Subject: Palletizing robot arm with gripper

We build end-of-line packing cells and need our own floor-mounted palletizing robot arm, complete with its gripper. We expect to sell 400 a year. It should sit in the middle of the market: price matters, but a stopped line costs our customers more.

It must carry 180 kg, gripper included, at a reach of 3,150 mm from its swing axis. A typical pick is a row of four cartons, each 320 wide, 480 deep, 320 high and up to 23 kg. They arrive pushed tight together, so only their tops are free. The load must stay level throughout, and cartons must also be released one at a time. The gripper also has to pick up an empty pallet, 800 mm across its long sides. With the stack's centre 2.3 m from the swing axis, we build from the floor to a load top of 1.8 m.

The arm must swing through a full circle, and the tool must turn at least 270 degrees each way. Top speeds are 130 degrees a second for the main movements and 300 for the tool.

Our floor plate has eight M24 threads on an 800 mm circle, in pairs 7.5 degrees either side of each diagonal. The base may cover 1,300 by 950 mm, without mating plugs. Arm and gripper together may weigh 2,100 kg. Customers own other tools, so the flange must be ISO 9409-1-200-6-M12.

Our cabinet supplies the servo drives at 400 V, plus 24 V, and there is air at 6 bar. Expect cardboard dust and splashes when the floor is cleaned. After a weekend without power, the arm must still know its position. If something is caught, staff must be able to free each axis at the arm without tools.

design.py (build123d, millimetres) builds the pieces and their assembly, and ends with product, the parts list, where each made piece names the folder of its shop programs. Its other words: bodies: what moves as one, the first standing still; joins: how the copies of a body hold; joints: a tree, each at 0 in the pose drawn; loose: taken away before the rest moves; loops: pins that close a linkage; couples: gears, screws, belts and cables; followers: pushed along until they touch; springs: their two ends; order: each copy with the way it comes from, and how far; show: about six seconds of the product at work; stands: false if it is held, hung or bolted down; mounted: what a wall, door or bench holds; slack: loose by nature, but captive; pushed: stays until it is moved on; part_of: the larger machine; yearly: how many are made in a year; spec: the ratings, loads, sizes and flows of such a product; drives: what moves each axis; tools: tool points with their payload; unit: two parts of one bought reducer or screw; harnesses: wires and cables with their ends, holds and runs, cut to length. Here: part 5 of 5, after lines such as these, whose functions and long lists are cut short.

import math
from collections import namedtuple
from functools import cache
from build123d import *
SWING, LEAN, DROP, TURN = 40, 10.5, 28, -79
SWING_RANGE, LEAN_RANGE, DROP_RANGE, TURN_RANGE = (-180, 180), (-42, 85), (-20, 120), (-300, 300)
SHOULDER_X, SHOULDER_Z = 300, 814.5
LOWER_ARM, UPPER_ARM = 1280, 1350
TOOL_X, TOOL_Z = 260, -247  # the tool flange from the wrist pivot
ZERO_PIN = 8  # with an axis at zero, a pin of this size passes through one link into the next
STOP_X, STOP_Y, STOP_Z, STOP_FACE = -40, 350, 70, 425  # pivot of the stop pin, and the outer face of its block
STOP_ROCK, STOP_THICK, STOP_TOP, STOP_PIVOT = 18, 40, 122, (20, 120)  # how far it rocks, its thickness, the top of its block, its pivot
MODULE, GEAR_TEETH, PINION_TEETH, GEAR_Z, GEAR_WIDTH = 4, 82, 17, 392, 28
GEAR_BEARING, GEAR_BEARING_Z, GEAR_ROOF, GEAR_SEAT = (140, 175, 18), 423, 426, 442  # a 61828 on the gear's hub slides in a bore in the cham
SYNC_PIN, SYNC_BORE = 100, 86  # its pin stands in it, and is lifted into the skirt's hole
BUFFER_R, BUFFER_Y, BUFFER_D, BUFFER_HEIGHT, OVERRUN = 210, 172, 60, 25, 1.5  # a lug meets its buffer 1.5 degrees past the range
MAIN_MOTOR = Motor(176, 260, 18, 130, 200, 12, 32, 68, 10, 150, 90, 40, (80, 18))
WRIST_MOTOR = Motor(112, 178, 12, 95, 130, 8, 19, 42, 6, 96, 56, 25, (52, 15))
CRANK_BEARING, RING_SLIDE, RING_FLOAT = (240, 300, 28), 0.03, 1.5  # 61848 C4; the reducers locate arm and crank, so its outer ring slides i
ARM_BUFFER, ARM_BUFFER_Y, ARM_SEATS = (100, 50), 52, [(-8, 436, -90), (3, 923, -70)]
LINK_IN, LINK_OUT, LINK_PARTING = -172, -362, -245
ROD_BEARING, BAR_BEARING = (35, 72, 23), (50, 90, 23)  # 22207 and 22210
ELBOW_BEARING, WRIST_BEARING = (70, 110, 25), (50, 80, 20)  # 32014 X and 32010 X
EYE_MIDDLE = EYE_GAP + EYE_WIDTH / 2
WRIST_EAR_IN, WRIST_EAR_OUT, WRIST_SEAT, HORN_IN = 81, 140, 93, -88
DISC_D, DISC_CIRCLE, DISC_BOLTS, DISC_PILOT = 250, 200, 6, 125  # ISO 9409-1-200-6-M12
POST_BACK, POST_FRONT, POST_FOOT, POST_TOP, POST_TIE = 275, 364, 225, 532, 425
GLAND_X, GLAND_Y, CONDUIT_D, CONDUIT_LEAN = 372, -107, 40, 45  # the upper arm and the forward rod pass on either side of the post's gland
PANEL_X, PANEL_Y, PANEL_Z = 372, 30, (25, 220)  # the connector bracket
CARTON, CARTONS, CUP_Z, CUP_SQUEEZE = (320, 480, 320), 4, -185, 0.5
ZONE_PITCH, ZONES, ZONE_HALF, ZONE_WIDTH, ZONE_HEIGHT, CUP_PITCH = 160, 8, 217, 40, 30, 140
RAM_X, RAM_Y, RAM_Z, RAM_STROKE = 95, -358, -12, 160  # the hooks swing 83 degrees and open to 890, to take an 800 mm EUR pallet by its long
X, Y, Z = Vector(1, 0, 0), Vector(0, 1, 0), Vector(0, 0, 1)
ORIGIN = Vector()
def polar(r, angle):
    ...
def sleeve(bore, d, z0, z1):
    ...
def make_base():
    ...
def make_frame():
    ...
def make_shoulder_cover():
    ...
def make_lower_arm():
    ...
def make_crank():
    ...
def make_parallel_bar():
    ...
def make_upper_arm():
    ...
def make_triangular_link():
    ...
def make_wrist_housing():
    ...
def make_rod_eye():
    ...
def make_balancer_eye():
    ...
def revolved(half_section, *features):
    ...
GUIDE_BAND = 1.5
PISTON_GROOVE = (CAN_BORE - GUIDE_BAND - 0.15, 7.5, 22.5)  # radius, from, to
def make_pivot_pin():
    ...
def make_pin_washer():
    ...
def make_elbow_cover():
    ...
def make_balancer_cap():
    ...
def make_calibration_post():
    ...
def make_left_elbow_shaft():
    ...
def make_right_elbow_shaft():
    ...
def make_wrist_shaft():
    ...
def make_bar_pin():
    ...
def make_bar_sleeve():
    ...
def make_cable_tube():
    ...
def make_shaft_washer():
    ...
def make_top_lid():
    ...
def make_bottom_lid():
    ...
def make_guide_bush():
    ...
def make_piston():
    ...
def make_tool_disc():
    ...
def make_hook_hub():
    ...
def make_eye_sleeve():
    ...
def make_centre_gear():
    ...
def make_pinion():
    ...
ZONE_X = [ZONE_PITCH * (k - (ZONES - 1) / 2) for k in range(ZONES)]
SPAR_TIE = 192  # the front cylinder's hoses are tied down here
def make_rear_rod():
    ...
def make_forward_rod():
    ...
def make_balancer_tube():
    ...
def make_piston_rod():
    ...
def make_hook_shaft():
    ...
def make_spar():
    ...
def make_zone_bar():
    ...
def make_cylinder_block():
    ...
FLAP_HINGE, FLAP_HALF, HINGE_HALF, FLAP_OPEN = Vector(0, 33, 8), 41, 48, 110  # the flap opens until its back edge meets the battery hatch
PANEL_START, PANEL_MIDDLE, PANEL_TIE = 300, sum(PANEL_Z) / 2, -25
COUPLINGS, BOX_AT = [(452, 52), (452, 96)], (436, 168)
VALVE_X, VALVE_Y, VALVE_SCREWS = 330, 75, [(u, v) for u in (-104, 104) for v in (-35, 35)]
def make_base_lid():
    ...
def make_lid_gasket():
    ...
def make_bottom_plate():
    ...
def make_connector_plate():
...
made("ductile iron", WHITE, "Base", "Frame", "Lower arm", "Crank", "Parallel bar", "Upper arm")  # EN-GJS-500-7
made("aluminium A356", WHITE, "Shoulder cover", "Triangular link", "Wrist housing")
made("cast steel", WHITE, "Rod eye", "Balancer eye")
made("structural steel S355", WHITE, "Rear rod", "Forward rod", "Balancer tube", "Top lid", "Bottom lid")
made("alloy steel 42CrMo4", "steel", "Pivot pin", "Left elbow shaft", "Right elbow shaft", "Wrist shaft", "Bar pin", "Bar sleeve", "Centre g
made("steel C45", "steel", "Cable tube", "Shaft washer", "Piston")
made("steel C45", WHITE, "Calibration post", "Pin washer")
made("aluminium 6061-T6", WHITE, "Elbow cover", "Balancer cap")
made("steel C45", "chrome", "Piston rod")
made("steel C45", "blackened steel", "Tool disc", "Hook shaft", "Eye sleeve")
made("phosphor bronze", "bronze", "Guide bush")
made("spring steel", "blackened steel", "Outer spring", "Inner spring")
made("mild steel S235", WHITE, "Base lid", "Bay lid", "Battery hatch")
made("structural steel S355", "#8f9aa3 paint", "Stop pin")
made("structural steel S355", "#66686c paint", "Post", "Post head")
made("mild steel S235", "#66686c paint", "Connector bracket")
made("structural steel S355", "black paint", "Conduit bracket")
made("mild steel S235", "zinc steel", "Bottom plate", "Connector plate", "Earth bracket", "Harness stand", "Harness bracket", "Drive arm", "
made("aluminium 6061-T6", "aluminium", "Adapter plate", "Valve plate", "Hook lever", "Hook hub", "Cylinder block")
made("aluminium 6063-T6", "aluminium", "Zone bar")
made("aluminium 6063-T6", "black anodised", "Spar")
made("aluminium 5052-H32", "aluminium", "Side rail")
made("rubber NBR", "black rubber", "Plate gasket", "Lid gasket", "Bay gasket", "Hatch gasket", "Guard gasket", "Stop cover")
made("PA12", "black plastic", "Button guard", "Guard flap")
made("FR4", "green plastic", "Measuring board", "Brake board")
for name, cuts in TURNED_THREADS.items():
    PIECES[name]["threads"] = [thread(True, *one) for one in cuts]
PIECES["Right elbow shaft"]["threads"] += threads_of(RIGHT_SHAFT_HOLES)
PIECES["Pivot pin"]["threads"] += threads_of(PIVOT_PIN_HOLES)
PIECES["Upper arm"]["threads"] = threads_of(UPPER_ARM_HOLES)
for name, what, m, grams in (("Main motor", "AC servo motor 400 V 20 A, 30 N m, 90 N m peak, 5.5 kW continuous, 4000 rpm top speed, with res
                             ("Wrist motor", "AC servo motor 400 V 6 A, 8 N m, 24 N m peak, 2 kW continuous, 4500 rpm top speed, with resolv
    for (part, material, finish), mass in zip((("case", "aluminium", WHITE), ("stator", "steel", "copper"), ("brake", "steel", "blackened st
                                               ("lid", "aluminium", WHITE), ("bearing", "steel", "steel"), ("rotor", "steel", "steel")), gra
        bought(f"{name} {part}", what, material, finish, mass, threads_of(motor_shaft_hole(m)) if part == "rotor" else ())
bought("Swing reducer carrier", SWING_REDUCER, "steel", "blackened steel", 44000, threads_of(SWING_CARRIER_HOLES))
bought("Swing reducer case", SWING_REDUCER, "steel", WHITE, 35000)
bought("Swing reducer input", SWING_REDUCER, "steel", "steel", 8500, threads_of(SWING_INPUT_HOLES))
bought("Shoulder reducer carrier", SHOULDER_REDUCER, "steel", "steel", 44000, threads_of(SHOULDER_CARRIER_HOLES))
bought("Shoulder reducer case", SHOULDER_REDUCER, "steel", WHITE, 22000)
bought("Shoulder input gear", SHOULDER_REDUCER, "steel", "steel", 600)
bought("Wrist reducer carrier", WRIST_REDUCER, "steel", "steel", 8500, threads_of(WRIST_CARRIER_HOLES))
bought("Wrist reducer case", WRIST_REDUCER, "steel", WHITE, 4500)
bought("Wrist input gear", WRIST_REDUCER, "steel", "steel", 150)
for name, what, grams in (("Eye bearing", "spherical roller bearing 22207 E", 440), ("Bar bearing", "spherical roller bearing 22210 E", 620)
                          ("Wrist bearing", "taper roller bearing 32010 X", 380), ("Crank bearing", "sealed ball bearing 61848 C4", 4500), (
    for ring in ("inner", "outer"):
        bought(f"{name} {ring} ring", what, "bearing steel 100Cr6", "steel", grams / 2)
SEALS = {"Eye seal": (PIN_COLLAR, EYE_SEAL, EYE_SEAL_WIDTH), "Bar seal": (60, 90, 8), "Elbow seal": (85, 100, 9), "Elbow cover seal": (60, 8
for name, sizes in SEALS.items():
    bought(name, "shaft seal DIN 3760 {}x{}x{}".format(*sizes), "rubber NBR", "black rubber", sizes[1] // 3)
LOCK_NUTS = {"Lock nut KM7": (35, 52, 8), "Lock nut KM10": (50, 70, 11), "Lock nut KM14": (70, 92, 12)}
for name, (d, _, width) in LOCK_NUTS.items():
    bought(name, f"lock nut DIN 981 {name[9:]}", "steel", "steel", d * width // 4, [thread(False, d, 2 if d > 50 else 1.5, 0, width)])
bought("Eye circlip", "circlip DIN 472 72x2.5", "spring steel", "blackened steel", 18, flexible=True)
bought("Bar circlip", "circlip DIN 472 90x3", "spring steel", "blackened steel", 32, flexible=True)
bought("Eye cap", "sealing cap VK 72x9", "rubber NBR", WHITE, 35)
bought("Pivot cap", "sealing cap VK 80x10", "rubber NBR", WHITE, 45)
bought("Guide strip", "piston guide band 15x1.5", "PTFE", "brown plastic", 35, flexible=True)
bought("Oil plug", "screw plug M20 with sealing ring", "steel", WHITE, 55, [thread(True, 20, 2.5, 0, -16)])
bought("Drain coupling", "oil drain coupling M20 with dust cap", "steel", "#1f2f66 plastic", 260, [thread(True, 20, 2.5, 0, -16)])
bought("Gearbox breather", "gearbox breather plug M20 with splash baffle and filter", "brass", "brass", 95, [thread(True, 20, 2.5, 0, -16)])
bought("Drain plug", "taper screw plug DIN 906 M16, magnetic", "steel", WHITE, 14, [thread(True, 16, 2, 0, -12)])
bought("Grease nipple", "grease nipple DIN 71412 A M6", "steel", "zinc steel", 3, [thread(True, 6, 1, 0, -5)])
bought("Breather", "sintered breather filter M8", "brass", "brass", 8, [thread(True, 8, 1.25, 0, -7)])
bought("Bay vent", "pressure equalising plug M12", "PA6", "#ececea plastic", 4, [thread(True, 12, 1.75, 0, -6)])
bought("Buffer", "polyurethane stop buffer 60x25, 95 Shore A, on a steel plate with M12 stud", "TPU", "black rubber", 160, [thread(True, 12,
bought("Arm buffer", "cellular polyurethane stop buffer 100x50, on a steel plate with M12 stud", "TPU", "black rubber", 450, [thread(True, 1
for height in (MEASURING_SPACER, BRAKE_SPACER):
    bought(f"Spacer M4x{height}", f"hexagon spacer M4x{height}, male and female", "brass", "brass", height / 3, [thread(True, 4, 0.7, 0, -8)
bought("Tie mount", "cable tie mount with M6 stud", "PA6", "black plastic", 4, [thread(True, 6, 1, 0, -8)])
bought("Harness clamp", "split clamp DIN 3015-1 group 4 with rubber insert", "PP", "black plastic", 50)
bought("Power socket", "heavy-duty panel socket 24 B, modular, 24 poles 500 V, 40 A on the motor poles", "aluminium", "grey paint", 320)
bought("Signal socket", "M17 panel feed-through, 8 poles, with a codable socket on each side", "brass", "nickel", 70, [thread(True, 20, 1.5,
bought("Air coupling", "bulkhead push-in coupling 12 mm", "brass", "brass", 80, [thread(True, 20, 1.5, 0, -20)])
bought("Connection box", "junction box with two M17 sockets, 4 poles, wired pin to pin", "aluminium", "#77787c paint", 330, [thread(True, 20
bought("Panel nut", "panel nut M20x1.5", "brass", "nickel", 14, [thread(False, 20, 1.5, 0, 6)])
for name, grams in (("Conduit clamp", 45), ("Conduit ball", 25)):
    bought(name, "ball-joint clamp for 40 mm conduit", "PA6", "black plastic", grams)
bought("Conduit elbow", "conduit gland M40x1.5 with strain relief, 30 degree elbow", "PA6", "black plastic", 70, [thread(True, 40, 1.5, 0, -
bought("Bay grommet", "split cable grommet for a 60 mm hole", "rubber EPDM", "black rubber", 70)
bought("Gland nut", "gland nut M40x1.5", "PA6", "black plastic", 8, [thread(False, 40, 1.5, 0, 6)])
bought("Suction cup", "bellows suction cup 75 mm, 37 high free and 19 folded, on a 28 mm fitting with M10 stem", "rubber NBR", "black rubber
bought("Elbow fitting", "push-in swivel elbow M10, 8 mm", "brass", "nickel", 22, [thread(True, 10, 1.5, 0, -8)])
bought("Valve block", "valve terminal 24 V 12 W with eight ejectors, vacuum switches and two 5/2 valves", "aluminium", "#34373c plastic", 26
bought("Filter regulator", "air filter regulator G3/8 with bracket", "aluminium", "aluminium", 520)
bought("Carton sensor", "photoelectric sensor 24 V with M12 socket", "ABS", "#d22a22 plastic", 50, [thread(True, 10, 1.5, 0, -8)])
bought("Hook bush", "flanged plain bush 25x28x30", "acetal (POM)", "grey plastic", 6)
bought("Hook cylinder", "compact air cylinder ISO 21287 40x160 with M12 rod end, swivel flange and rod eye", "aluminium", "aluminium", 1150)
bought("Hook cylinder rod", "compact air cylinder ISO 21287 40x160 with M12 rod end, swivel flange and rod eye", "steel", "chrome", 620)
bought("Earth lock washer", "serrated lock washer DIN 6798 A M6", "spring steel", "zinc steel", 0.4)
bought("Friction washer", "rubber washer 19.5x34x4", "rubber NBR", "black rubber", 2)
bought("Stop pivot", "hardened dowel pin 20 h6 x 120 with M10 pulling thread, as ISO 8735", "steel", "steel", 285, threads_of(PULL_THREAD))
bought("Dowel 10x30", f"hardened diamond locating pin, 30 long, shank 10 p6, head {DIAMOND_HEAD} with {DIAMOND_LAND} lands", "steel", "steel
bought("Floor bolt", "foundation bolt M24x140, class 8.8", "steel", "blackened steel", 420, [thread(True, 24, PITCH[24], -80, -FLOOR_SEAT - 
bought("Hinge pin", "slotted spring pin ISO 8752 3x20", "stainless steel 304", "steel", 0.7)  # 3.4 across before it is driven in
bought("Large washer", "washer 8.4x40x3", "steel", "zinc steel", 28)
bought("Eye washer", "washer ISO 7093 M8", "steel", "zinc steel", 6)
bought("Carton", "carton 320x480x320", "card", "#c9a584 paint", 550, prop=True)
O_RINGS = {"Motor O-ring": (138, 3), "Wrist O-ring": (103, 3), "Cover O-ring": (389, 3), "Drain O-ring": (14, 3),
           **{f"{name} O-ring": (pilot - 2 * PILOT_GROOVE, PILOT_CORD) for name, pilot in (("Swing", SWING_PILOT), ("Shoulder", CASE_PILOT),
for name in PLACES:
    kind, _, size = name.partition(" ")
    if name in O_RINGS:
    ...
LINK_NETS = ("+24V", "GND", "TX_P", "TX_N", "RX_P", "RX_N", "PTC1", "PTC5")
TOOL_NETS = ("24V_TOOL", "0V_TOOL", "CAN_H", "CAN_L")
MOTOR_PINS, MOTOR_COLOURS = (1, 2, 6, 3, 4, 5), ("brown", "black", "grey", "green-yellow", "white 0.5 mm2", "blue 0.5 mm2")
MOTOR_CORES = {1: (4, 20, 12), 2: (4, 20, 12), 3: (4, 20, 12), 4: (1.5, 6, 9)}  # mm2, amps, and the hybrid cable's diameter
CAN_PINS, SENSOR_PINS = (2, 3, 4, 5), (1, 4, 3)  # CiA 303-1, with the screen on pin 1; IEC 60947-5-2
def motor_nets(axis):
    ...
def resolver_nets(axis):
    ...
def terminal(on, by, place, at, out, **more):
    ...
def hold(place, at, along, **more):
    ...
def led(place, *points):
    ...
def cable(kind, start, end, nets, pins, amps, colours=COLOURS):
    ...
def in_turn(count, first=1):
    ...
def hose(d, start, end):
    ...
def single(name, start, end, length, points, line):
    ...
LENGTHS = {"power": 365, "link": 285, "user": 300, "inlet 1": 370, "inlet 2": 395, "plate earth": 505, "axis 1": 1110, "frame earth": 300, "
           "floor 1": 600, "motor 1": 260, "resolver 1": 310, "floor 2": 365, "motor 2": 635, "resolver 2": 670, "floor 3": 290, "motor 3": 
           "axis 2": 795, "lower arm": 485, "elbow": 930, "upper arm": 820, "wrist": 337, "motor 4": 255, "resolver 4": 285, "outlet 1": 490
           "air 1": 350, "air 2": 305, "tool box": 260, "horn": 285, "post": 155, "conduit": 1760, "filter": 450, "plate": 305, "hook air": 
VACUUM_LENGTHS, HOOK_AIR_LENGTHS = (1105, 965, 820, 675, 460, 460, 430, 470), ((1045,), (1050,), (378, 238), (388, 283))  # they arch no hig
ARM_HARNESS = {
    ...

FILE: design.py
    "runs": [
        {"via": ["power", LENGTHS["power"], "base"], "cover": "ties"},
        *[[name, LENGTHS[name], "base"] for name in ("link", "user", "inlet 1", "inlet 2", "plate earth")],
        {"via": ["base", LENGTHS["axis 1"], *led(BASE, (-230, 40, 45), (-100, 125, 36), (5, 85, 42), (2, 12, 125), (0, 0, 260), (-18, 0, 440)), "stand"], "cover": "grey braid"},
        ["stand", LENGTHS["frame earth"], *led(FRAME, (90, 30, 545), (190, 85, 510)), "frame earth"],
        {"via": ["stand", LENGTHS["bay"], *led(FRAME, (75, 20, 556), (130, 110, 540)), "bay"], "cover": "ties"},
        *[["bay", LENGTHS[ref], *led(FRAME, (184, 306, z)), ref] for ref, z in (("J1", 505), ("J2", 534), ("J3", 519))],
        ["bay", LENGTHS["brakes"], *led(FRAME, (150, 285, 532), (195, 310, 515)), "brakes"],
        {"via": ["stand", LENGTHS["floor 1"], *led(FRAME, (80, -30, 555), (95, -105, 520), (10, -135, 482), (-170, -115, 478)), "jacket 2"], "cover": "grey braid"},
        ["jacket 2", 30, "jacket 1", 40, "floor 1"],
        *[["floor 1", LENGTHS[name], *led(FRAME, (x, y - 50, 500), (x, y, 590)), name] for name, x, y in (("motor 1", -258, 153), ("resolver 1", -240, 187))],
        ["floor 1", LENGTHS["floor 2"], *led(FRAME, (-255, 160, 472), (-185, 255, 472)), "floor 2"],
        *[["floor 2", LENGTHS[name], *led(FRAME, (90, 350, 470), (230, 440, 480), (x, 575, 570)), name] for name, x in (("motor 2", 283), ("resolver 2", 315))],
        {"via": ["stand", LENGTHS["floor 3"], *led(FRAME, (90, -5, 548), (190, -5, 505)), "jacket 3"], "cover": "grey braid"},
        ["jacket 3", 40, "floor 3"],
        *[{"via": ["floor 3", LENGTHS[name], *led(FRAME, (x - 6, -215, 505), (x, -310, 522), (x, -450, 495), (x, -570, 540)), name], "cover": "white sleeve"} for name, x in (("motor 3", 315), ("resolver 3", 292))],
        {"via": ["stand", LENGTHS["axis 2"], *led(FRAME, (130, 0, 580), (280, 0, 680), (335, 0, 830)), "lower 1", 50, "jacket 4"], "cover": "grey braid"},
        {"via": ["jacket 4", LENGTHS["lower arm"], "lower 2"], "cover": "ties"},
        {"via": ["lower 2", LENGTHS["elbow"], *led(LOWER, (66, 0, 1060)), *led(UPPER, (125, 0, -30), (175, 0, 130), (260, 0, 195)), "upper 1"], "cover": "ties"},
        {"via": ["upper 1", LENGTHS["upper arm"], *led(UPPER, (540, 0, 165), (850, 0, 90)), "upper 2"], "cover": "ties"},
        {"via": ["upper 2", LENGTHS["wrist"], WRIST.position, "wrist"], "cover": "sleeve"},
        *[["wrist", LENGTHS[name], *led(WRIST, (155, 25, -62), (195, 100, -50)), name] for name in ("motor 4", "resolver 4")],
        *[["wrist", LENGTHS[f"outlet {k}"], *led(WRIST, (190, -68, z - 110), (320, -72, z - 115), (410, -75, z - 55), (445, -45, z - 8)), f"outlet {k}"] for k, (_, z) in enumerate(COUPLINGS, 1)],
        ["wrist", LENGTHS["box"], *led(WRIST, (190, -68, -30), (320, -68, -40), (400, -20, 10)), "box"]],

    "wires": [["PE", "power.21", "plate earth.1", "4 mm2 green-yellow flex"], ["PE", "power.22", "frame earth.1", "4 mm2 green-yellow flex"],
              *[[net, f"power.{a}", f"brakes.{b}", f"AWG18 PTFE {colour}", amps] for net, a, b, colour, amps in (
                  ("+24V_PB", 17, 12, "red", 1), ("GND", 18, 6, "black", 1.75), ("RELEASE", 19, 7, "orange", 3.5), ("GND", 20, 1, "black", 1.75))],
              *[[net, f"power.{4 * k - 3 + n}", f"jacket {k}.{n + 1}", f"{mm2} mm2 {MOTOR_COLOURS[n]} PTFE flex 600 V", amps * (net != "PE")] for k, (mm2, amps, _) in MOTOR_CORES.items() for n, net in enumerate(motor_nets(k)[:4])],
              *[[net, f"brakes.{pin}", f"jacket {k}.{n}", f"0.5 mm2 {colour} PTFE flex 600 V", 1] for k in MOTORS for net, pin, n, colour in ((f"BRAKE{k}", 7 + k, 5, "white"), ("GND", 1 + k, 6, "blue"))]],
    "cables": [
        *[line for k, (mm2, amps, d) in MOTOR_CORES.items() for line in (
            {"kind": f"4x{mm2}+2x0.5 screened PTFE hybrid robot cable 600 V", "d": d, "from": f"jacket {k}", "to": f"motor {k}",
             "cores": [[net, str(n + 1), str(MOTOR_PINS[n]), MOTOR_COLOURS[n], (amps, amps, amps, 0, 1, 1)[n]] for n, net in enumerate(motor_nets(k))]},
            cable("8x0.25 screened twisted-pair robot cable", "J2" if k < 3 else "J3", f"resolver {k}", resolver_nets(k), in_turn(8, 1 if k % 2 else 9), 0.05))],
        cable("8x0.14 screened twisted-pair PTFE robot cable", "link", "J1", LINK_NETS, in_turn(8), 0.3),
        cable("4x0.34 screened twisted-pair PTFE robot cable", "user", "box", TOOL_NETS, in_turn(4), 1),
        *[hose(12, f"inlet {k}", f"outlet {k}") for k in (1, 2)]]}

TOOL_HARNESS = {
    "name": "Tool", "after": "@gripper",
    "ends": {**{f"air {k}": terminal(f"Air coupling-{k}", "fitting", PANEL_FACE, (*spot, -20), -Z) for k, spot in enumerate(COUPLINGS, 1)},
             "box": terminal("Connection box-1", "M17 4", PANEL_FACE, (*BOX_AT, -30), -Z, row=Y, exit=-X),
             "filter": terminal("Filter regulator-1", "fitting", FILTER, (-35, -29, 92), -X), "hook air": terminal("Valve block-1", "fitting", VALVES, (-104, 0, 21), -X),
             "bus": terminal("Valve block-1", "M12 5", VALVES, (60, 60, 21), Y, row=Z, exit=-X)},
    "holds": {"panel": hold(WRIST, (PANEL_X, PANEL_TIE, PANEL_Z[1] + 15), -Y, tie="Connector bracket-1"), "horn": hold(WRIST, (POST_FRONT - 4, HORN_IN - 13, POST_TIE), Z, tie=post),
              "plate": hold(TOOL_MOUNT, Z * 16, X, tie=tool_mount),
              "top": hold(POST_GLAND * ELBOW_MOUTH, Z * 10, Z, by="Conduit elbow-1"), "foot": hold(CONDUIT_BALL, ORIGIN, Z, by="Conduit ball-1")},
    "runs": [*[[f"air {k}", LENGTHS[f"air {k}"], *led(WRIST, (u - 35, 105, z + 25), (PANEL_X, 85, 205)), "panel"] for k, (u, z) in enumerate(COUPLINGS, 1)],
             ["box", LENGTHS["tool box"], *led(WRIST, (335, 95, 190), (350, 50, 236)), "panel"],
             {"via": ["panel", LENGTHS["horn"], *led(WRIST, (392, -64, 256), (414, -88, 315), (394, -100, 368)), "horn"], "cover": "white braid"},
             {"via": ["horn", LENGTHS["post"], *led(WRIST, (GLAND_X - 3, GLAND_Y, 505)), "top"], "cover": "grey braid"},
             {"via": ["top", LENGTHS["conduit"], *led(WRIST, (440, -105, 625), (570, -150, 665), (795, -295, 550), (885, -405, 370), (835, -445, 200), (630, -405, 80), (420, -365, -15), (270, -325, -95)), "foot"], "cover": "conduit 30"},
             ["foot", LENGTHS["filter"], *led(TOOL, (-60, -222, 12), (40, -185, 22), (190, -235, 38)), "filter"],
             ["foot", LENGTHS["plate"], *led(TOOL, (-70, -215, 12), (40, -170, 18)), "plate"],
             ["plate", LENGTHS["hook air"], *led(TOOL, (155, -40, 10), (165, 45, 10)), "hook air"],
             ["plate", LENGTHS["bus"], *led(TOOL, (175, -30, 6), (200, 140, 5), (300, 168, 5)), "bus"]],
    "cables": [hose(12, "air 1", "filter"), hose(12, "air 2", "hook air"), cable("4x0.5 screened twisted-pair robot cable", "box", "bus", TOOL_NETS, enumerate(CAN_PINS, 1), 1)]}

HARNESSES = [ARM_HARNESS, TOOL_HARNESS,
             single("Ejector air", terminal("Filter regulator-1", "fitting", FILTER, (35, -29, 92), X), terminal("Valve block-1", "fitting", VALVES, (104, 0, 21), X), LENGTHS["Ejector air"],
                    [(450, -170, 45), (515, -20, 25), (495, 60, 10)], hose(12, "a", "b")),
             single("Sensor lead", terminal("Carton sensor-1", "M12 4", SENSOR, (0, 22, 18), Y, row=X, exit=Z), terminal("Valve block-1", "M12 4", VALVES, (55, 28, VALVE_HEIGHT), Z, row=Y, exit=X), LENGTHS["Sensor lead"],
                    [(495, 85, 15), (460, 90, 75)], cable("3x0.34 cable", "a", "b", ("24V_TOOL", "CARTON", "0V_TOOL"), zip(SENSOR_PINS, SENSOR_PINS), 0.1, ("brown", "black", "blue")))]
for k, ((u, v), x, place) in enumerate(zip(VALVE_PORTS, ZONE_X, FITTINGS)):
    drop, mouth = Vector(VALVE_X + u, -60 - 10 * k), (TOOL.inverse() * place * Pos(75, 0, 26)).position
    points = [(drop.X, VALVE_Y + v - 15, 112 + 10 * math.sin(k * math.pi / 7)), (drop.X, drop.Y + 12, 104 + 10 * math.sin(k * math.pi / 7)), (drop.X, drop.Y, 0)]
    points += [(drop.X - 70, drop.Y, -62)] * (x < 0) + [mouth] * (x < 100 or x > 500)
    HARNESSES.append(single(f"Vacuum {k + 1}", terminal("Valve block-1", "fitting", VALVES, (u, v, VALVE_HEIGHT), Z), terminal(f"Elbow fitting-{k + 1}", "fitting", place, (23, 0, 18), X), VACUUM_LENGTHS[k], points, hose(8, "a", "b")))
for k, ((u, v), (end, z)) in enumerate(zip(RAM_PORTS, [(end, z) for end in ("rear", "front") for z in RAM_NIPPLES])):
    over = (TOOL.inverse() * RAMS[end] * Pos(70, 0, z)).position
    lengths, aside = HOOK_AIR_LENGTHS[k], 3.5 if k % 2 else -3.5
    if end == "rear":
        points = [(VALVE_X + u - 25, VALVE_Y + v + 5, 100), (190, 140, 25), (0, 160 + 10 * k, 8), (-190, 60, 8), (over.X, -230, 25), over + Y * 30]
    else:
        points = [(VALVE_X + u - 35, VALVE_Y + v - 15, 100), (SPAR_TIE + aside + 15, 30, 45), (SPAR_TIE + aside, -110, 10)]
    line = single(f"Hook air {k + 1}", terminal("Valve block-1", "fitting", VALVES, (u, v, VALVE_HEIGHT), Z), terminal(f"Hook cylinder-{1 + (end == 'rear')}", "fitting", RAMS[end], (41, 0, z), X),
                  lengths[0], points, hose(6, "a", "b"))
    if end == "front":  # tied down where it crosses the spar
        line["holds"] = {"spar": hold(SPAR_MOUNT, (0, aside, 12), X, tie=spar_mount)}
        line["runs"][0][-1:] = ["spar", lengths[1], *led(TOOL, (SPAR_TIE + aside, -285, 30), over + Y * 25), "b"]
    HARNESSES.append(line)


def copies(name, piece):
    return [place * piece for place in PLACES[name]]


if __name__ == "__main__":
    assembly = Compound(children=[
        *copies("Base", make_base()),  # Base
        *copies("Dowel 10x30", diamond_dowel(10, 30)),  # Dowel 10x30
        *copies("Stop pin", make_stop_pin()),  # Stop pin
        *copies("Friction washer", sleeve(19.5, 34, 0, 4)),  # Friction washer
        *copies("Stop pivot", stop_pivot()),  # Stop pivot
        *copies("Stop cover", make_stop_cover()),  # Stop cover
        *copies("Floor bolt", floor_bolt()),  # Floor bolt
        *copies("Washer M24", sleeve(25, 44, 0, 4)),  # Washer M24
        *copies("Dowel 8x100", dowel(ZERO_PIN, SYNC_PIN)),  # Dowel 8x100
        *copies("Drain O-ring", o_ring(*O_RINGS["Drain O-ring"])),  # Drain O-ring
        *copies("Drain plug", taper_plug()),  # Drain plug
        *copies("Calibration post", make_calibration_post()),  # Calibration post
        *copies("Screw M6x30", cap_screw(6, 30)),  # Screw M6x30
        *copies("Frame", make_frame()),  # Frame
        *copies("Swing reducer carrier", swing_carrier()),  # Swing reducer carrier
        *copies("Swing reducer case", swing_case()),  # Swing reducer case
        *copies("Swing reducer input", swing_input()),  # Swing reducer input
        *copies("Swing O-ring", o_ring(*O_RINGS["Swing O-ring"])),  # Swing O-ring
        *copies("Centre gear", make_centre_gear()),  # Centre gear
        *copies("Countersunk M8x40", countersunk_screw(8, 40)),  # Countersunk M8x40
        *copies("Gear bearing inner ring", bearing(GEAR_BEARING)[0]),  # Gear bearing inner ring
        *copies("Gear bearing outer ring", bearing(GEAR_BEARING)[1]),  # Gear bearing outer ring
        *copies("Gearbox breather", gearbox_breather()),  # Gearbox breather
        *copies("Screw M8x25", cap_screw(8, 25)),  # Screw M8x25
        *copies("Cable tube", make_cable_tube()),  # Cable tube
        *copies("Screw M12x75", cap_screw(12, 75)),  # Screw M12x75
        *copies("Tube seal", lip_seal(*SEALS["Tube seal"])),  # Tube seal
        *copies("Screw M16x70", cap_screw(16, 70)),  # Screw M16x70
        *copies("Main motor case", motor_case(MAIN_MOTOR)),  # Main motor case
        *copies("Main motor stator", motor_stator(MAIN_MOTOR)),  # Main motor stator
        *copies("Main motor brake", motor_brake(MAIN_MOTOR)),  # Main motor brake
        *copies("Main motor resolver", motor_resolver(MAIN_MOTOR)),  # Main motor resolver
        *copies("Main motor lid", motor_lid(MAIN_MOTOR)),  # Main motor lid
        *copies("Main motor bearing", motor_bearing(MAIN_MOTOR)),  # Main motor bearing
        *copies("Main motor rotor", motor_rotor(MAIN_MOTOR)),  # Main motor rotor
        *copies("Motor O-ring", o_ring(*O_RINGS["Motor O-ring"])),  # Motor O-ring
        *copies("Pinion", make_pinion()),  # Pinion
        *copies("Shaft washer", make_shaft_washer()),  # Shaft washer
        *copies("Screw M10x25", cap_screw(10, 25)),  # Screw M10x25
        *copies("Screw M12x35", cap_screw(12, 35)),  # Screw M12x35
        *copies("Oil plug", oil_plug()),  # Oil plug
        *copies("Harness stand", make_harness_stand()),  # Harness stand
        *copies("Harness clamp", harness_clamp()),  # Harness clamp
        *copies("Screw M6x55", cap_screw(6, 55)),  # Screw M6x55
        *copies("Nut M6", hex_nut()),  # Nut M6
        *copies("Screw M8x16", cap_screw(8, 16)),  # Screw M8x16
        *copies("Earth bracket", make_earth_bracket()),  # Earth bracket
        *copies("Screw M6x12", cap_screw(6, 12)),  # Screw M6x12
        *copies("Earth lock washer", sleeve(6.4, 11, 0, 0.7)),  # Earth lock washer
        *copies("Screw M6x8", cap_screw(6, 8)),  # Screw M6x8
        *copies("Tie mount", tie_mount()),  # Tie mount
        *copies("Lower arm", make_lower_arm()),  # Lower arm
        *copies("Crank bearing inner ring", bearing(CRANK_BEARING)[0]),  # Crank bearing inner ring
        *copies("Crank bearing outer ring", bearing(CRANK_BEARING)[1]),  # Crank bearing outer ring
        *copies("Crank", make_crank()),  # Crank
        *copies("Shoulder reducer case", shoulder_case()),  # Shoulder reducer case
        *copies("Shoulder reducer carrier", shoulder_carrier()),  # Shoulder reducer carrier
        *copies("Shoulder O-ring", o_ring(*O_RINGS["Shoulder O-ring"])),  # Shoulder O-ring
        *copies("Screw M12x50", cap_screw(12, 50)),  # Screw M12x50
        *copies("Screw M16x150", cap_screw(16, 150)),  # Screw M16x150
        *copies("Shoulder cover", make_shoulder_cover()),  # Shoulder cover
        *copies("Cover O-ring", o_ring(*O_RINGS["Cover O-ring"])),  # Cover O-ring
        *copies("Screw M8x30", cap_screw(8, 30)),  # Screw M8x30
        *copies("Drain coupling", drain_coupling()),  # Drain coupling
        *copies("Shoulder input gear", input_gear(MAIN_MOTOR)),  # Shoulder input gear
        *copies("Screw M10x50", cap_screw(10, 50)),  # Screw M10x50
        *copies("Buffer", buffer(BUFFER_D, BUFFER_HEIGHT)),  # Buffer
        *copies("Arm buffer", buffer(*ARM_BUFFER)),  # Arm buffer
        *copies("Upper arm", make_upper_arm()),  # Upper arm
        *copies("Harness bracket", make_harness_bracket()),  # Harness bracket
        *copies("Screw M6x16", cap_screw(6, 16)),  # Screw M6x16
        *copies("Screw M6x20", cap_screw(6, 20)),  # Screw M6x20
        *copies("Right elbow shaft", make_right_elbow_shaft()),  # Right elbow shaft
        *copies("Left elbow shaft", make_left_elbow_shaft()),  # Left elbow shaft
        *copies("Elbow seal", lip_seal(*SEALS["Elbow seal"])),  # Elbow seal
        *copies("Elbow bearing inner ring", bearing(ELBOW_BEARING, taper=True)[0]),  # Elbow bearing inner ring
        *copies("Elbow bearing outer ring", bearing(ELBOW_BEARING, taper=True)[1]),  # Elbow bearing outer ring
        *copies("Lock nut KM14", lock_nut(*LOCK_NUTS["Lock nut KM14"])),  # Lock nut KM14
        *copies("Elbow cover", make_elbow_cover()),  # Elbow cover
        *copies("Elbow cover seal", lip_seal(*SEALS["Elbow cover seal"])),  # Elbow cover seal
        *copies("Grease nipple", grease_nipple()),  # Grease nipple
        *copies("Parallel bar", make_parallel_bar()),  # Parallel bar
        *copies("Bar bearing inner ring", bearing(BAR_BEARING)[0]),  # Bar bearing inner ring
        *copies("Bar bearing outer ring", bearing(BAR_BEARING)[1]),  # Bar bearing outer ring
        *copies("Bar circlip", circlip(93.5, 6, 3)),  # Bar circlip
        *copies("Bar seal", lip_seal(*SEALS["Bar seal"])),  # Bar seal
        *copies("Bar pin", make_bar_pin()),  # Bar pin
        *copies("Bar sleeve", make_bar_sleeve()),  # Bar sleeve
        *copies("Screw M12x30", cap_screw(12, 30)),  # Screw M12x30
        *copies("Wrist housing", make_wrist_housing()),  # Wrist housing
        *copies("Wrist reducer case", wrist_case()),  # Wrist reducer case
        *copies("Wrist reducer carrier", wrist_carrier()),  # Wrist reducer carrier
        *copies("Drum O-ring", o_ring(*O_RINGS["Drum O-ring"])),  # Drum O-ring
        *copies("Screw M8x35", cap_screw(8, 35)),  # Screw M8x35
        *copies("Tool disc", make_tool_disc()),  # Tool disc
        *copies("Post", make_post()),  # Post
        *copies("Post head", make_post_head()),  # Post head
        *copies("Conduit elbow", conduit_elbow()),  # Conduit elbow
        *copies("Gland nut", panel_nut(CONDUIT_D, 50)),  # Gland nut
        *copies("Buttonhead M8x20", button_screw(20)),  # Buttonhead M8x20
        *copies("Connector bracket", make_connector_bracket()),  # Connector bracket

        *copies("Air coupling", bulkhead(6, 24, 20)),  # Air coupling
        *copies("Panel nut", panel_nut(20, 27)),  # Panel nut
        *copies("Connection box", connection_box()),  # Connection box
        *copies("Wrist motor case", motor_case(WRIST_MOTOR)),  # Wrist motor case
        *copies("Wrist motor stator", motor_stator(WRIST_MOTOR)),  # Wrist motor stator
        *copies("Wrist motor brake", motor_brake(WRIST_MOTOR)),  # Wrist motor brake
        *copies("Wrist motor resolver", motor_resolver(WRIST_MOTOR)),  # Wrist motor resolver
        *copies("Wrist motor lid", motor_lid(WRIST_MOTOR)),  # Wrist motor lid
        *copies("Wrist motor bearing", motor_bearing(WRIST_MOTOR)),  # Wrist motor bearing
        *copies("Wrist motor rotor", motor_rotor(WRIST_MOTOR)),  # Wrist motor rotor
        *copies("Wrist O-ring", o_ring(*O_RINGS["Wrist O-ring"])),  # Wrist O-ring
        *copies("Wrist input gear", input_gear(WRIST_MOTOR)),  # Wrist input gear
        *copies("Screw M6x45", cap_screw(6, 45)),  # Screw M6x45
        *copies("Pivot pin", make_pivot_pin()),  # Pivot pin
        *copies("Pin washer", make_pin_washer()),  # Pin washer
        *copies("Countersunk M12x35", countersunk_screw(12, 35)),  # Countersunk M12x35
        *copies("Countersunk M12x50", countersunk_screw(12, 50)),  # Countersunk M12x50
        *copies("Countersunk M12x80", countersunk_screw(12, 80)),  # Countersunk M12x80
        *copies("Wrist shaft", make_wrist_shaft()),  # Wrist shaft
        *copies("Wrist seal", lip_seal(*SEALS["Wrist seal"])),  # Wrist seal
        *copies("Wrist bearing inner ring", bearing(WRIST_BEARING, taper=True)[0]),  # Wrist bearing inner ring
        *copies("Wrist bearing outer ring", bearing(WRIST_BEARING, taper=True)[1]),  # Wrist bearing outer ring
        *copies("Lock nut KM10", lock_nut(*LOCK_NUTS["Lock nut KM10"])),  # Lock nut KM10
        *copies("Pivot cap", end_cap(WRIST_BEARING[1], 10)),  # Pivot cap
        *copies("Forward rod", make_forward_rod()),  # Forward rod
        *copies("Rod eye", make_rod_eye()),  # Rod eye
        *copies("Eye seal", lip_seal(*SEALS["Eye seal"])),  # Eye seal
        *copies("Eye bearing inner ring", bearing(ROD_BEARING)[0]),  # Eye bearing inner ring
        *copies("Eye bearing outer ring", bearing(ROD_BEARING)[1]),  # Eye bearing outer ring
        *copies("Eye circlip", circlip(75, 5, 2.5)),  # Eye circlip
        *copies("Triangular link", make_triangular_link()),  # Triangular link
        *copies("Link seal", lip_seal(*SEALS["Link seal"])),  # Link seal
        *copies("Lock nut KM7", lock_nut(*LOCK_NUTS["Lock nut KM7"])),  # Lock nut KM7
        *copies("Eye cap", end_cap(ROD_BEARING[1], 9)),  # Eye cap
        *copies("Rear rod", make_rear_rod()),  # Rear rod
        *copies("Balancer tube", make_balancer_tube()),  # Balancer tube
        *copies("Bottom lid", make_bottom_lid()),  # Bottom lid
        *copies("Outer spring", make_outer_spring()),  # Outer spring
        *copies("Inner spring", make_inner_spring()),  # Inner spring
        *copies("Piston rod", make_piston_rod()),  # Piston rod
        *copies("Piston", make_piston()),  # Piston
        *copies("Guide strip", sleeve(2 * PISTON_GROOVE[0], 2 * (PISTON_GROOVE[0] + GUIDE_BAND), *PISTON_GROOVE[1:])),  # Guide strip
        *copies("Screw M20x50", cap_screw(20, 50)),  # Screw M20x50
        *copies("Balancer eye", make_balancer_eye()),  # Balancer eye
        *copies("Top lid", make_top_lid()),  # Top lid
        *copies("Screw M20x40", cap_screw(20, 40)),  # Screw M20x40
        *copies("Guide bush", make_guide_bush()),  # Guide bush
        *copies("Breather", breather()),  # Breather
        *copies("Setscrew M12x12", set_screw()),  # Setscrew M12x12
        *copies("Balancer cap", make_balancer_cap()),  # Balancer cap
        *copies("Stud M20x45", peg(20, ORIGIN, -Z, 45)),  # Stud M20x45
        *copies("Bay grommet", bay_grommet()),  # Bay grommet
        *copies("Spacer M4x10", spacer(10)),  # Spacer M4x10
        *copies("Measuring board", make_measuring_board()),  # Measuring board
        *copies("Screw M4x8", cap_screw(4, 8)),  # Screw M4x8
        *copies("Spacer M4x80", spacer(80)),  # Spacer M4x80
        *copies("Brake board", make_brake_board()),  # Brake board
        *copies("Connector plate", make_connector_plate()),  # Connector plate
        *copies("Power socket", power_socket()),  # Power socket
        *copies("Screw M4x10", cap_screw(4, 10)),  # Screw M4x10
        *copies("Signal socket", bulkhead(0, 24, 20)),  # Signal socket
        *copies("Plate gasket", make_plate_gasket()),  # Plate gasket
        *copies("Dowel 12x30", dowel(12, 30)),  # Dowel 12x30
        *copies("Adapter plate", make_adapter_plate()),  # Adapter plate
        *copies("Spar", make_spar()),  # Spar
        *copies("Zone bar", make_zone_bar()),  # Zone bar
        *copies("Screw M6x40", cap_screw(6, 40)),  # Screw M6x40
        *copies("Suction cup", suction_cup()),  # Suction cup
        *copies("Elbow fitting", elbow_fitting()),  # Elbow fitting
        *copies("Side rail", make_side_rail()),  # Side rail
        *copies("Screw M10x16", cap_screw(10, 16)),  # Screw M10x16
        *copies("Valve plate", make_valve_plate()),  # Valve plate
        *copies("Valve block", valve_block()),  # Valve block
        *copies("Filter regulator", filter_regulator()),  # Filter regulator
        *copies("Carton sensor", carton_sensor()),  # Carton sensor
        *copies("Cylinder block", make_cylinder_block()),  # Cylinder block
        *copies("Cylinder lug", make_cylinder_lug()),  # Cylinder lug
        *copies("Screw M8x120", cap_screw(8, 120)),  # Screw M8x120
        *copies("Hook bush", revolved([(12.56, -28.5), (14, -28.5), (14, 0), (17.5, 0), (17.5, 1.5), (12.56, 1.5)])),  # Hook bush
        *copies("Hook shaft", make_hook_shaft()),  # Hook shaft
        *copies("Hook hub", make_hook_hub()),  # Hook hub
        *copies("Dowel 8x40", dowel(8, 40)),  # Dowel 8x40
        *copies("Hook lever", make_hook_lever()),  # Hook lever
        *copies("Screw M5x16", cap_screw(5, 16)),  # Screw M5x16
        *copies("Hook pad", make_hook_pad()),  # Hook pad
        *copies("Screw M5x12", cap_screw(5, 12)),  # Screw M5x12
        *copies("Drive arm", make_drive_arm()),  # Drive arm
        *copies("Dowel 8x16", dowel(8, 16)),  # Dowel 8x16
        *copies("Large washer", sleeve(8.4, 40, 0, 3)),  # Large washer
        *copies("Screw M8x20", cap_screw(8, 20)),  # Screw M8x20
        *copies("Eye sleeve", make_eye_sleeve()),  # Eye sleeve
        *copies("Hook cylinder", ram_barrel()),  # Hook cylinder
        *copies("Hook cylinder rod", ram_rod()),  # Hook cylinder rod
        *copies("Eye washer", sleeve(8.4, 24, 0, 2)),  # Eye washer
        *copies("Screw M8x60", cap_screw(8, 60)),  # Screw M8x60
        *copies("Conduit bracket", make_conduit_bracket()),  # Conduit bracket
        *copies("Conduit clamp", conduit_clamp()),  # Conduit clamp
        *copies("Conduit ball", conduit_ball()),  # Conduit ball
        *copies("Screw M5x25", cap_screw(5, 25)),  # Screw M5x25
        *copies("Screw M10x35", cap_screw(10, 35)),  # Screw M10x35
        *copies("Bottom plate", make_bottom_plate()),  # Bottom plate
        *copies("Lid gasket", make_lid_gasket()),  # Lid gasket
        *copies("Base lid", make_base_lid()),  # Base lid
        *copies("Bay gasket", make_bay_gasket()),  # Bay gasket
        *copies("Bay lid", make_bay_lid()),  # Bay lid
        *copies("Hatch gasket", make_hatch_gasket()),  # Hatch gasket
        *copies("Battery hatch", make_battery_hatch()),  # Battery hatch
        *copies("Screw M5x10", cap_screw(5, 10)),  # Screw M5x10
        *copies("Guard gasket", make_guard_gasket()),  # Guard gasket
        *copies("Button guard", make_button_guard()),  # Button guard
        *copies("Guard flap", make_guard_flap()),  # Guard flap
        *copies("Hinge pin", sleeve(1.9, 3.08, 0, 20)),  # Hinge pin
        *copies("Bay vent", bay_vent()),  # Bay vent
        *copies("Carton", carton()),  # Carton
    ])


def hinge(name, on, moves, at, axis=LEFT, **more):
    return {"name": name, "type": "hinge", "on": on, "moves": moves, "at": at, "axis": axis, **more}


def travel(ends, drawn):
    return [end - drawn for end in ends]


def pose(swing, lean, drop, turn, seconds, **more):
    return {"move": {"axis 1": swing - SWING, "axis 2": lean - LEAN, "axis 3": drop - DROP, "axis 4": turn - TURN, **more}, "seconds": seconds}


def over(swing, reach, height, turn, seconds, **more):
    x, z = reach - SHOULDER_X - TOOL_X, height + CARTON[2] - CUP_Z - TOOL_Z - SHOULDER_Z
    span = math.hypot(x, z)
    lean = 90 - math.degrees(math.atan2(z, x) + math.acos((LOWER_ARM ** 2 + span ** 2 - UPPER_ARM ** 2) / (2 * LOWER_ARM * span)))
    u, v = polar(LOWER_ARM, 90 - lean)
    return pose(swing, round(lean, 2), round(math.degrees(math.atan2(v - z, x - u)), 2), turn, seconds, **more)


PALLET = (-145, 2300)  # swing and reach at which the cartons are set down

# The controller keeps the angle between the arms within 20 and 160 degrees, and the program turns the long gripper crosswise near the base;
product = {
    "name": "Four-axis palletizing robot with vacuum gripper",
    "yearly": 400,

    "pieces": PIECES, "bodies": BODIES, "joins": JOINS, "order": ORDER, "harnesses": HARNESSES,
    "joints": [
        hinge("axis 1", "base", "frame", ORIGIN, Z, range=travel(SWING_RANGE, SWING)),
        hinge("axis 2", "frame", "lower arm", SHOULDER.position, range=travel(LEAN_RANGE, LEAN), after={"axis 3": 15 - DROP, "axis 4": -TURN}),
        hinge("axis 3", "frame", "crank", SHOULDER.position, range=travel(DROP_RANGE, DROP), after={"axis 2": 50 - LEAN, "axis 4": -TURN}),
        hinge("elbow", "lower arm", "upper arm", ELBOW.position),
        hinge("bar foot", "crank", "bar", BAR.position),
        hinge("link pivot", "upper arm", "link", point(ELBOW, Y * LINK_PARTING)),
        hinge("rear rod foot", "frame", "rear rod", point(REAR_FACES[0], Z * EYE_MIDDLE)),
        hinge("forward rod head", "link", "forward rod", point(FORWARD_FACES[0], Z * EYE_MIDDLE)),
        hinge("wrist pivot", "upper arm", "wrist", WRIST.position),
        hinge("axis 4", "wrist", "tool", TOOL.position, Z, range=travel(TURN_RANGE, TURN)),
        hinge("balancer head", "upper arm", "balancer", CAN_PIN),
        {"name": "balancer stroke", "type": "slide", "on": "balancer", "moves": "piston", "at": point(CAN, Z * SPRING_TO), "axis": way(CAN, Z)},
        hinge("centre gear", "frame", "centre gear", Z * GEAR_Z, Z),
        *[hinge(f"rotor {k}", "wrist" if k == 4 else "frame", f"rotor {k}", place.position, Z if k in (1, 4) else LEFT) for k, place in MOTORS.items()],
        hinge("stop pin", "base", "stop pin", point(BASE, STOP_X, STOP_Y, STOP_Z), way(BASE, Y), range=[-STOP_ROCK, STOP_ROCK], holds_by=["Friction washer-1", "Stop pin-1"]),
        hinge("guard flap", "frame", "guard flap", point(GUARD, FLAP_HINGE), way(GUARD, -X), range=[0, FLAP_OPEN], holds_by=[flap_pins[0], flap]),
        {"name": "conduit ball", "type": "ball", "on": "tool", "moves": "conduit ball", "at": CONDUIT_BALL.position, "axis": Z, "slack": True},  # it tilts up to 35 degrees with the conduit
        *[joint for end, axle in HOOKS.items() for joint in (
            hinge(f"{end} hooks", "tool", f"{end} hooks", axle.position, way(axle, Z)),
            hinge(f"{end} cylinder", "tool", f"{end} cylinder", RAMS[end].position, way(axle, Z)),
            {"name": f"{end} stroke", "type": "slide", "on": f"{end} cylinder", "moves": f"{end} cylinder rod", "at": point(RAMS[end], Z * RAM_BACK), "axis": way(RAMS[end], -Z), "range": [0, RAM_STROKE]})],
        *[{"name": body, "type": "slide", "on": "tool", "moves": body, "at": place.position, "axis": -Z, "range": [0, 400], "loose": True} for body, place in LOAD.items()]],  # held by vacuum and let go on the pallet
    "loops": [
        {"between": ["bar", "upper arm"], "at": point(BAR, Z * LOWER_ARM), "axis": LEFT},
        {"between": ["rear rod", "link"], "at": point(REAR_FACES[1], Z * EYE_MIDDLE), "axis": LEFT},
        {"between": ["forward rod", "wrist"], "at": point(FORWARD_FACES[1], Z * EYE_MIDDLE), "axis": LEFT},
        {"between": ["piston", "frame"], "at": ROD_PIN, "axis": LEFT},
        *[{"between": [f"{end} cylinder rod", f"{end} hooks"], "at": point(ram, Z * RAM_LENGTH), "axis": way(TOOL, Y)} for end, ram in RAMS.items()]],
    "couples": [
        {"follows": "centre gear", "drive": "axis 1", "ratio": -35.61, "between": ["Swing reducer input-1", "Swing reducer carrier-1"], "unit": True},
        {"follows": "rotor 1", "drive": "centre gear", "ratio": -GEAR_TEETH / PINION_TEETH, "between": ["Pinion-1", "Centre gear-1"]},
        {"follows": "rotor 3", "drive": "axis 3", "ratio": 171, "between": ["Shoulder input gear-1", "Shoulder reducer carrier-1"], "unit": True},
        {"follows": "rotor 2", "drive": "axis 2", "ratio": 171, "between": ["Shoulder input gear-2", "Shoulder reducer carrier-2"], "unit": True},
        {"follows": "rotor 4", "drive": "axis 4", "ratio": 81, "between": ["Wrist input gear-1", "Wrist reducer carrier-1"], "unit": True}],
    "followers": [{"joint": "stop pin", "between": ["Stop pin-1", "Frame-1"], "pushed": True}],
    "springs": [{"copy": f"{name}-1", "from": ["piston", point(CAN, Z * start)], "to": ["balancer", point(CAN, Z * end)]} for name, (start, end) in SPRING_ENDS.items()],
    # The lesser of the reducer's rating and what the motor gives through it at 85%: 30 N m (wrist 8), three times that at peak.
    # The speeds are top speeds, touched for a moment in each move: 3720 rpm (wrist 4050). At 1.5 N m/A (wrist 1.35) the windings then induce 340 V of the drives' 400.
    # Over a palletizing cycle the motors average under 1750 rpm (wrist 2400), where rated torque is their continuous power.
    "drives": [
        {"joint": "axis 1", "by": ["Main motor stator-1", "Main motor rotor-1"], "rated": 3130, "peak": 7840, "speed": 130, "brake": True},
        {"joint": "axis 2", "by": ["Main motor stator-3", "Main motor rotor-3"], "rated": 4360, "peak": 11000, "speed": 130, "brake": True},
        {"joint": "axis 3", "by": ["Main motor stator-2", "Main motor rotor-2"], "rated": 4360, "peak": 11000, "speed": 130, "brake": True},
        {"joint": "axis 4", "by": ["Wrist motor stator-1", "Wrist motor rotor-1"], "rated": 550, "peak": 1650, "speed": 300, "brake": True},
        *[{"joint": f"{end} stroke", "by": [f"Hook cylinder-{k}", f"Hook cylinder rod-{k}"], "rated": 630, "peak": 750, "speed": 250} for k, end in enumerate(HOOKS, 1)]],
    "tools": [{"on": "Tool disc-1", "at": TOOL.position, "payload_kg": 180}],
    "stands": False, "mounted": [base], "part_of": "palletizing cell",
    "spec": {"grams": 1650000 + 75000, "volts": 400, "mates": [["Tool disc-1", f"PCD {DISC_CIRCLE}"]],  # mass of the arm, and an estimate for the gripper
             "flows": [{"of": "air", "bar": 0.6, "in": point(FITTINGS[0], 20, 0, 18), "out": point(UNDERSIDE, ZONE_X[0], k * CUP_PITCH, -8), "bore": 4} for k in (-1, 1)]},
    "show": [pose(20, -8, -12, -60, 1), over(*PALLET, 900, 11, 2), over(*PALLET, 0, 11, 1.2), *[over(*PALLET, height, 11, 0.3, **dict.fromkeys(LOAD, height)) | {"steady": True} for height in (130, 260, 400)],
             {"move": {"front stroke": RAM_STROKE, "rear stroke": RAM_STROKE}, "seconds": 1}],
}
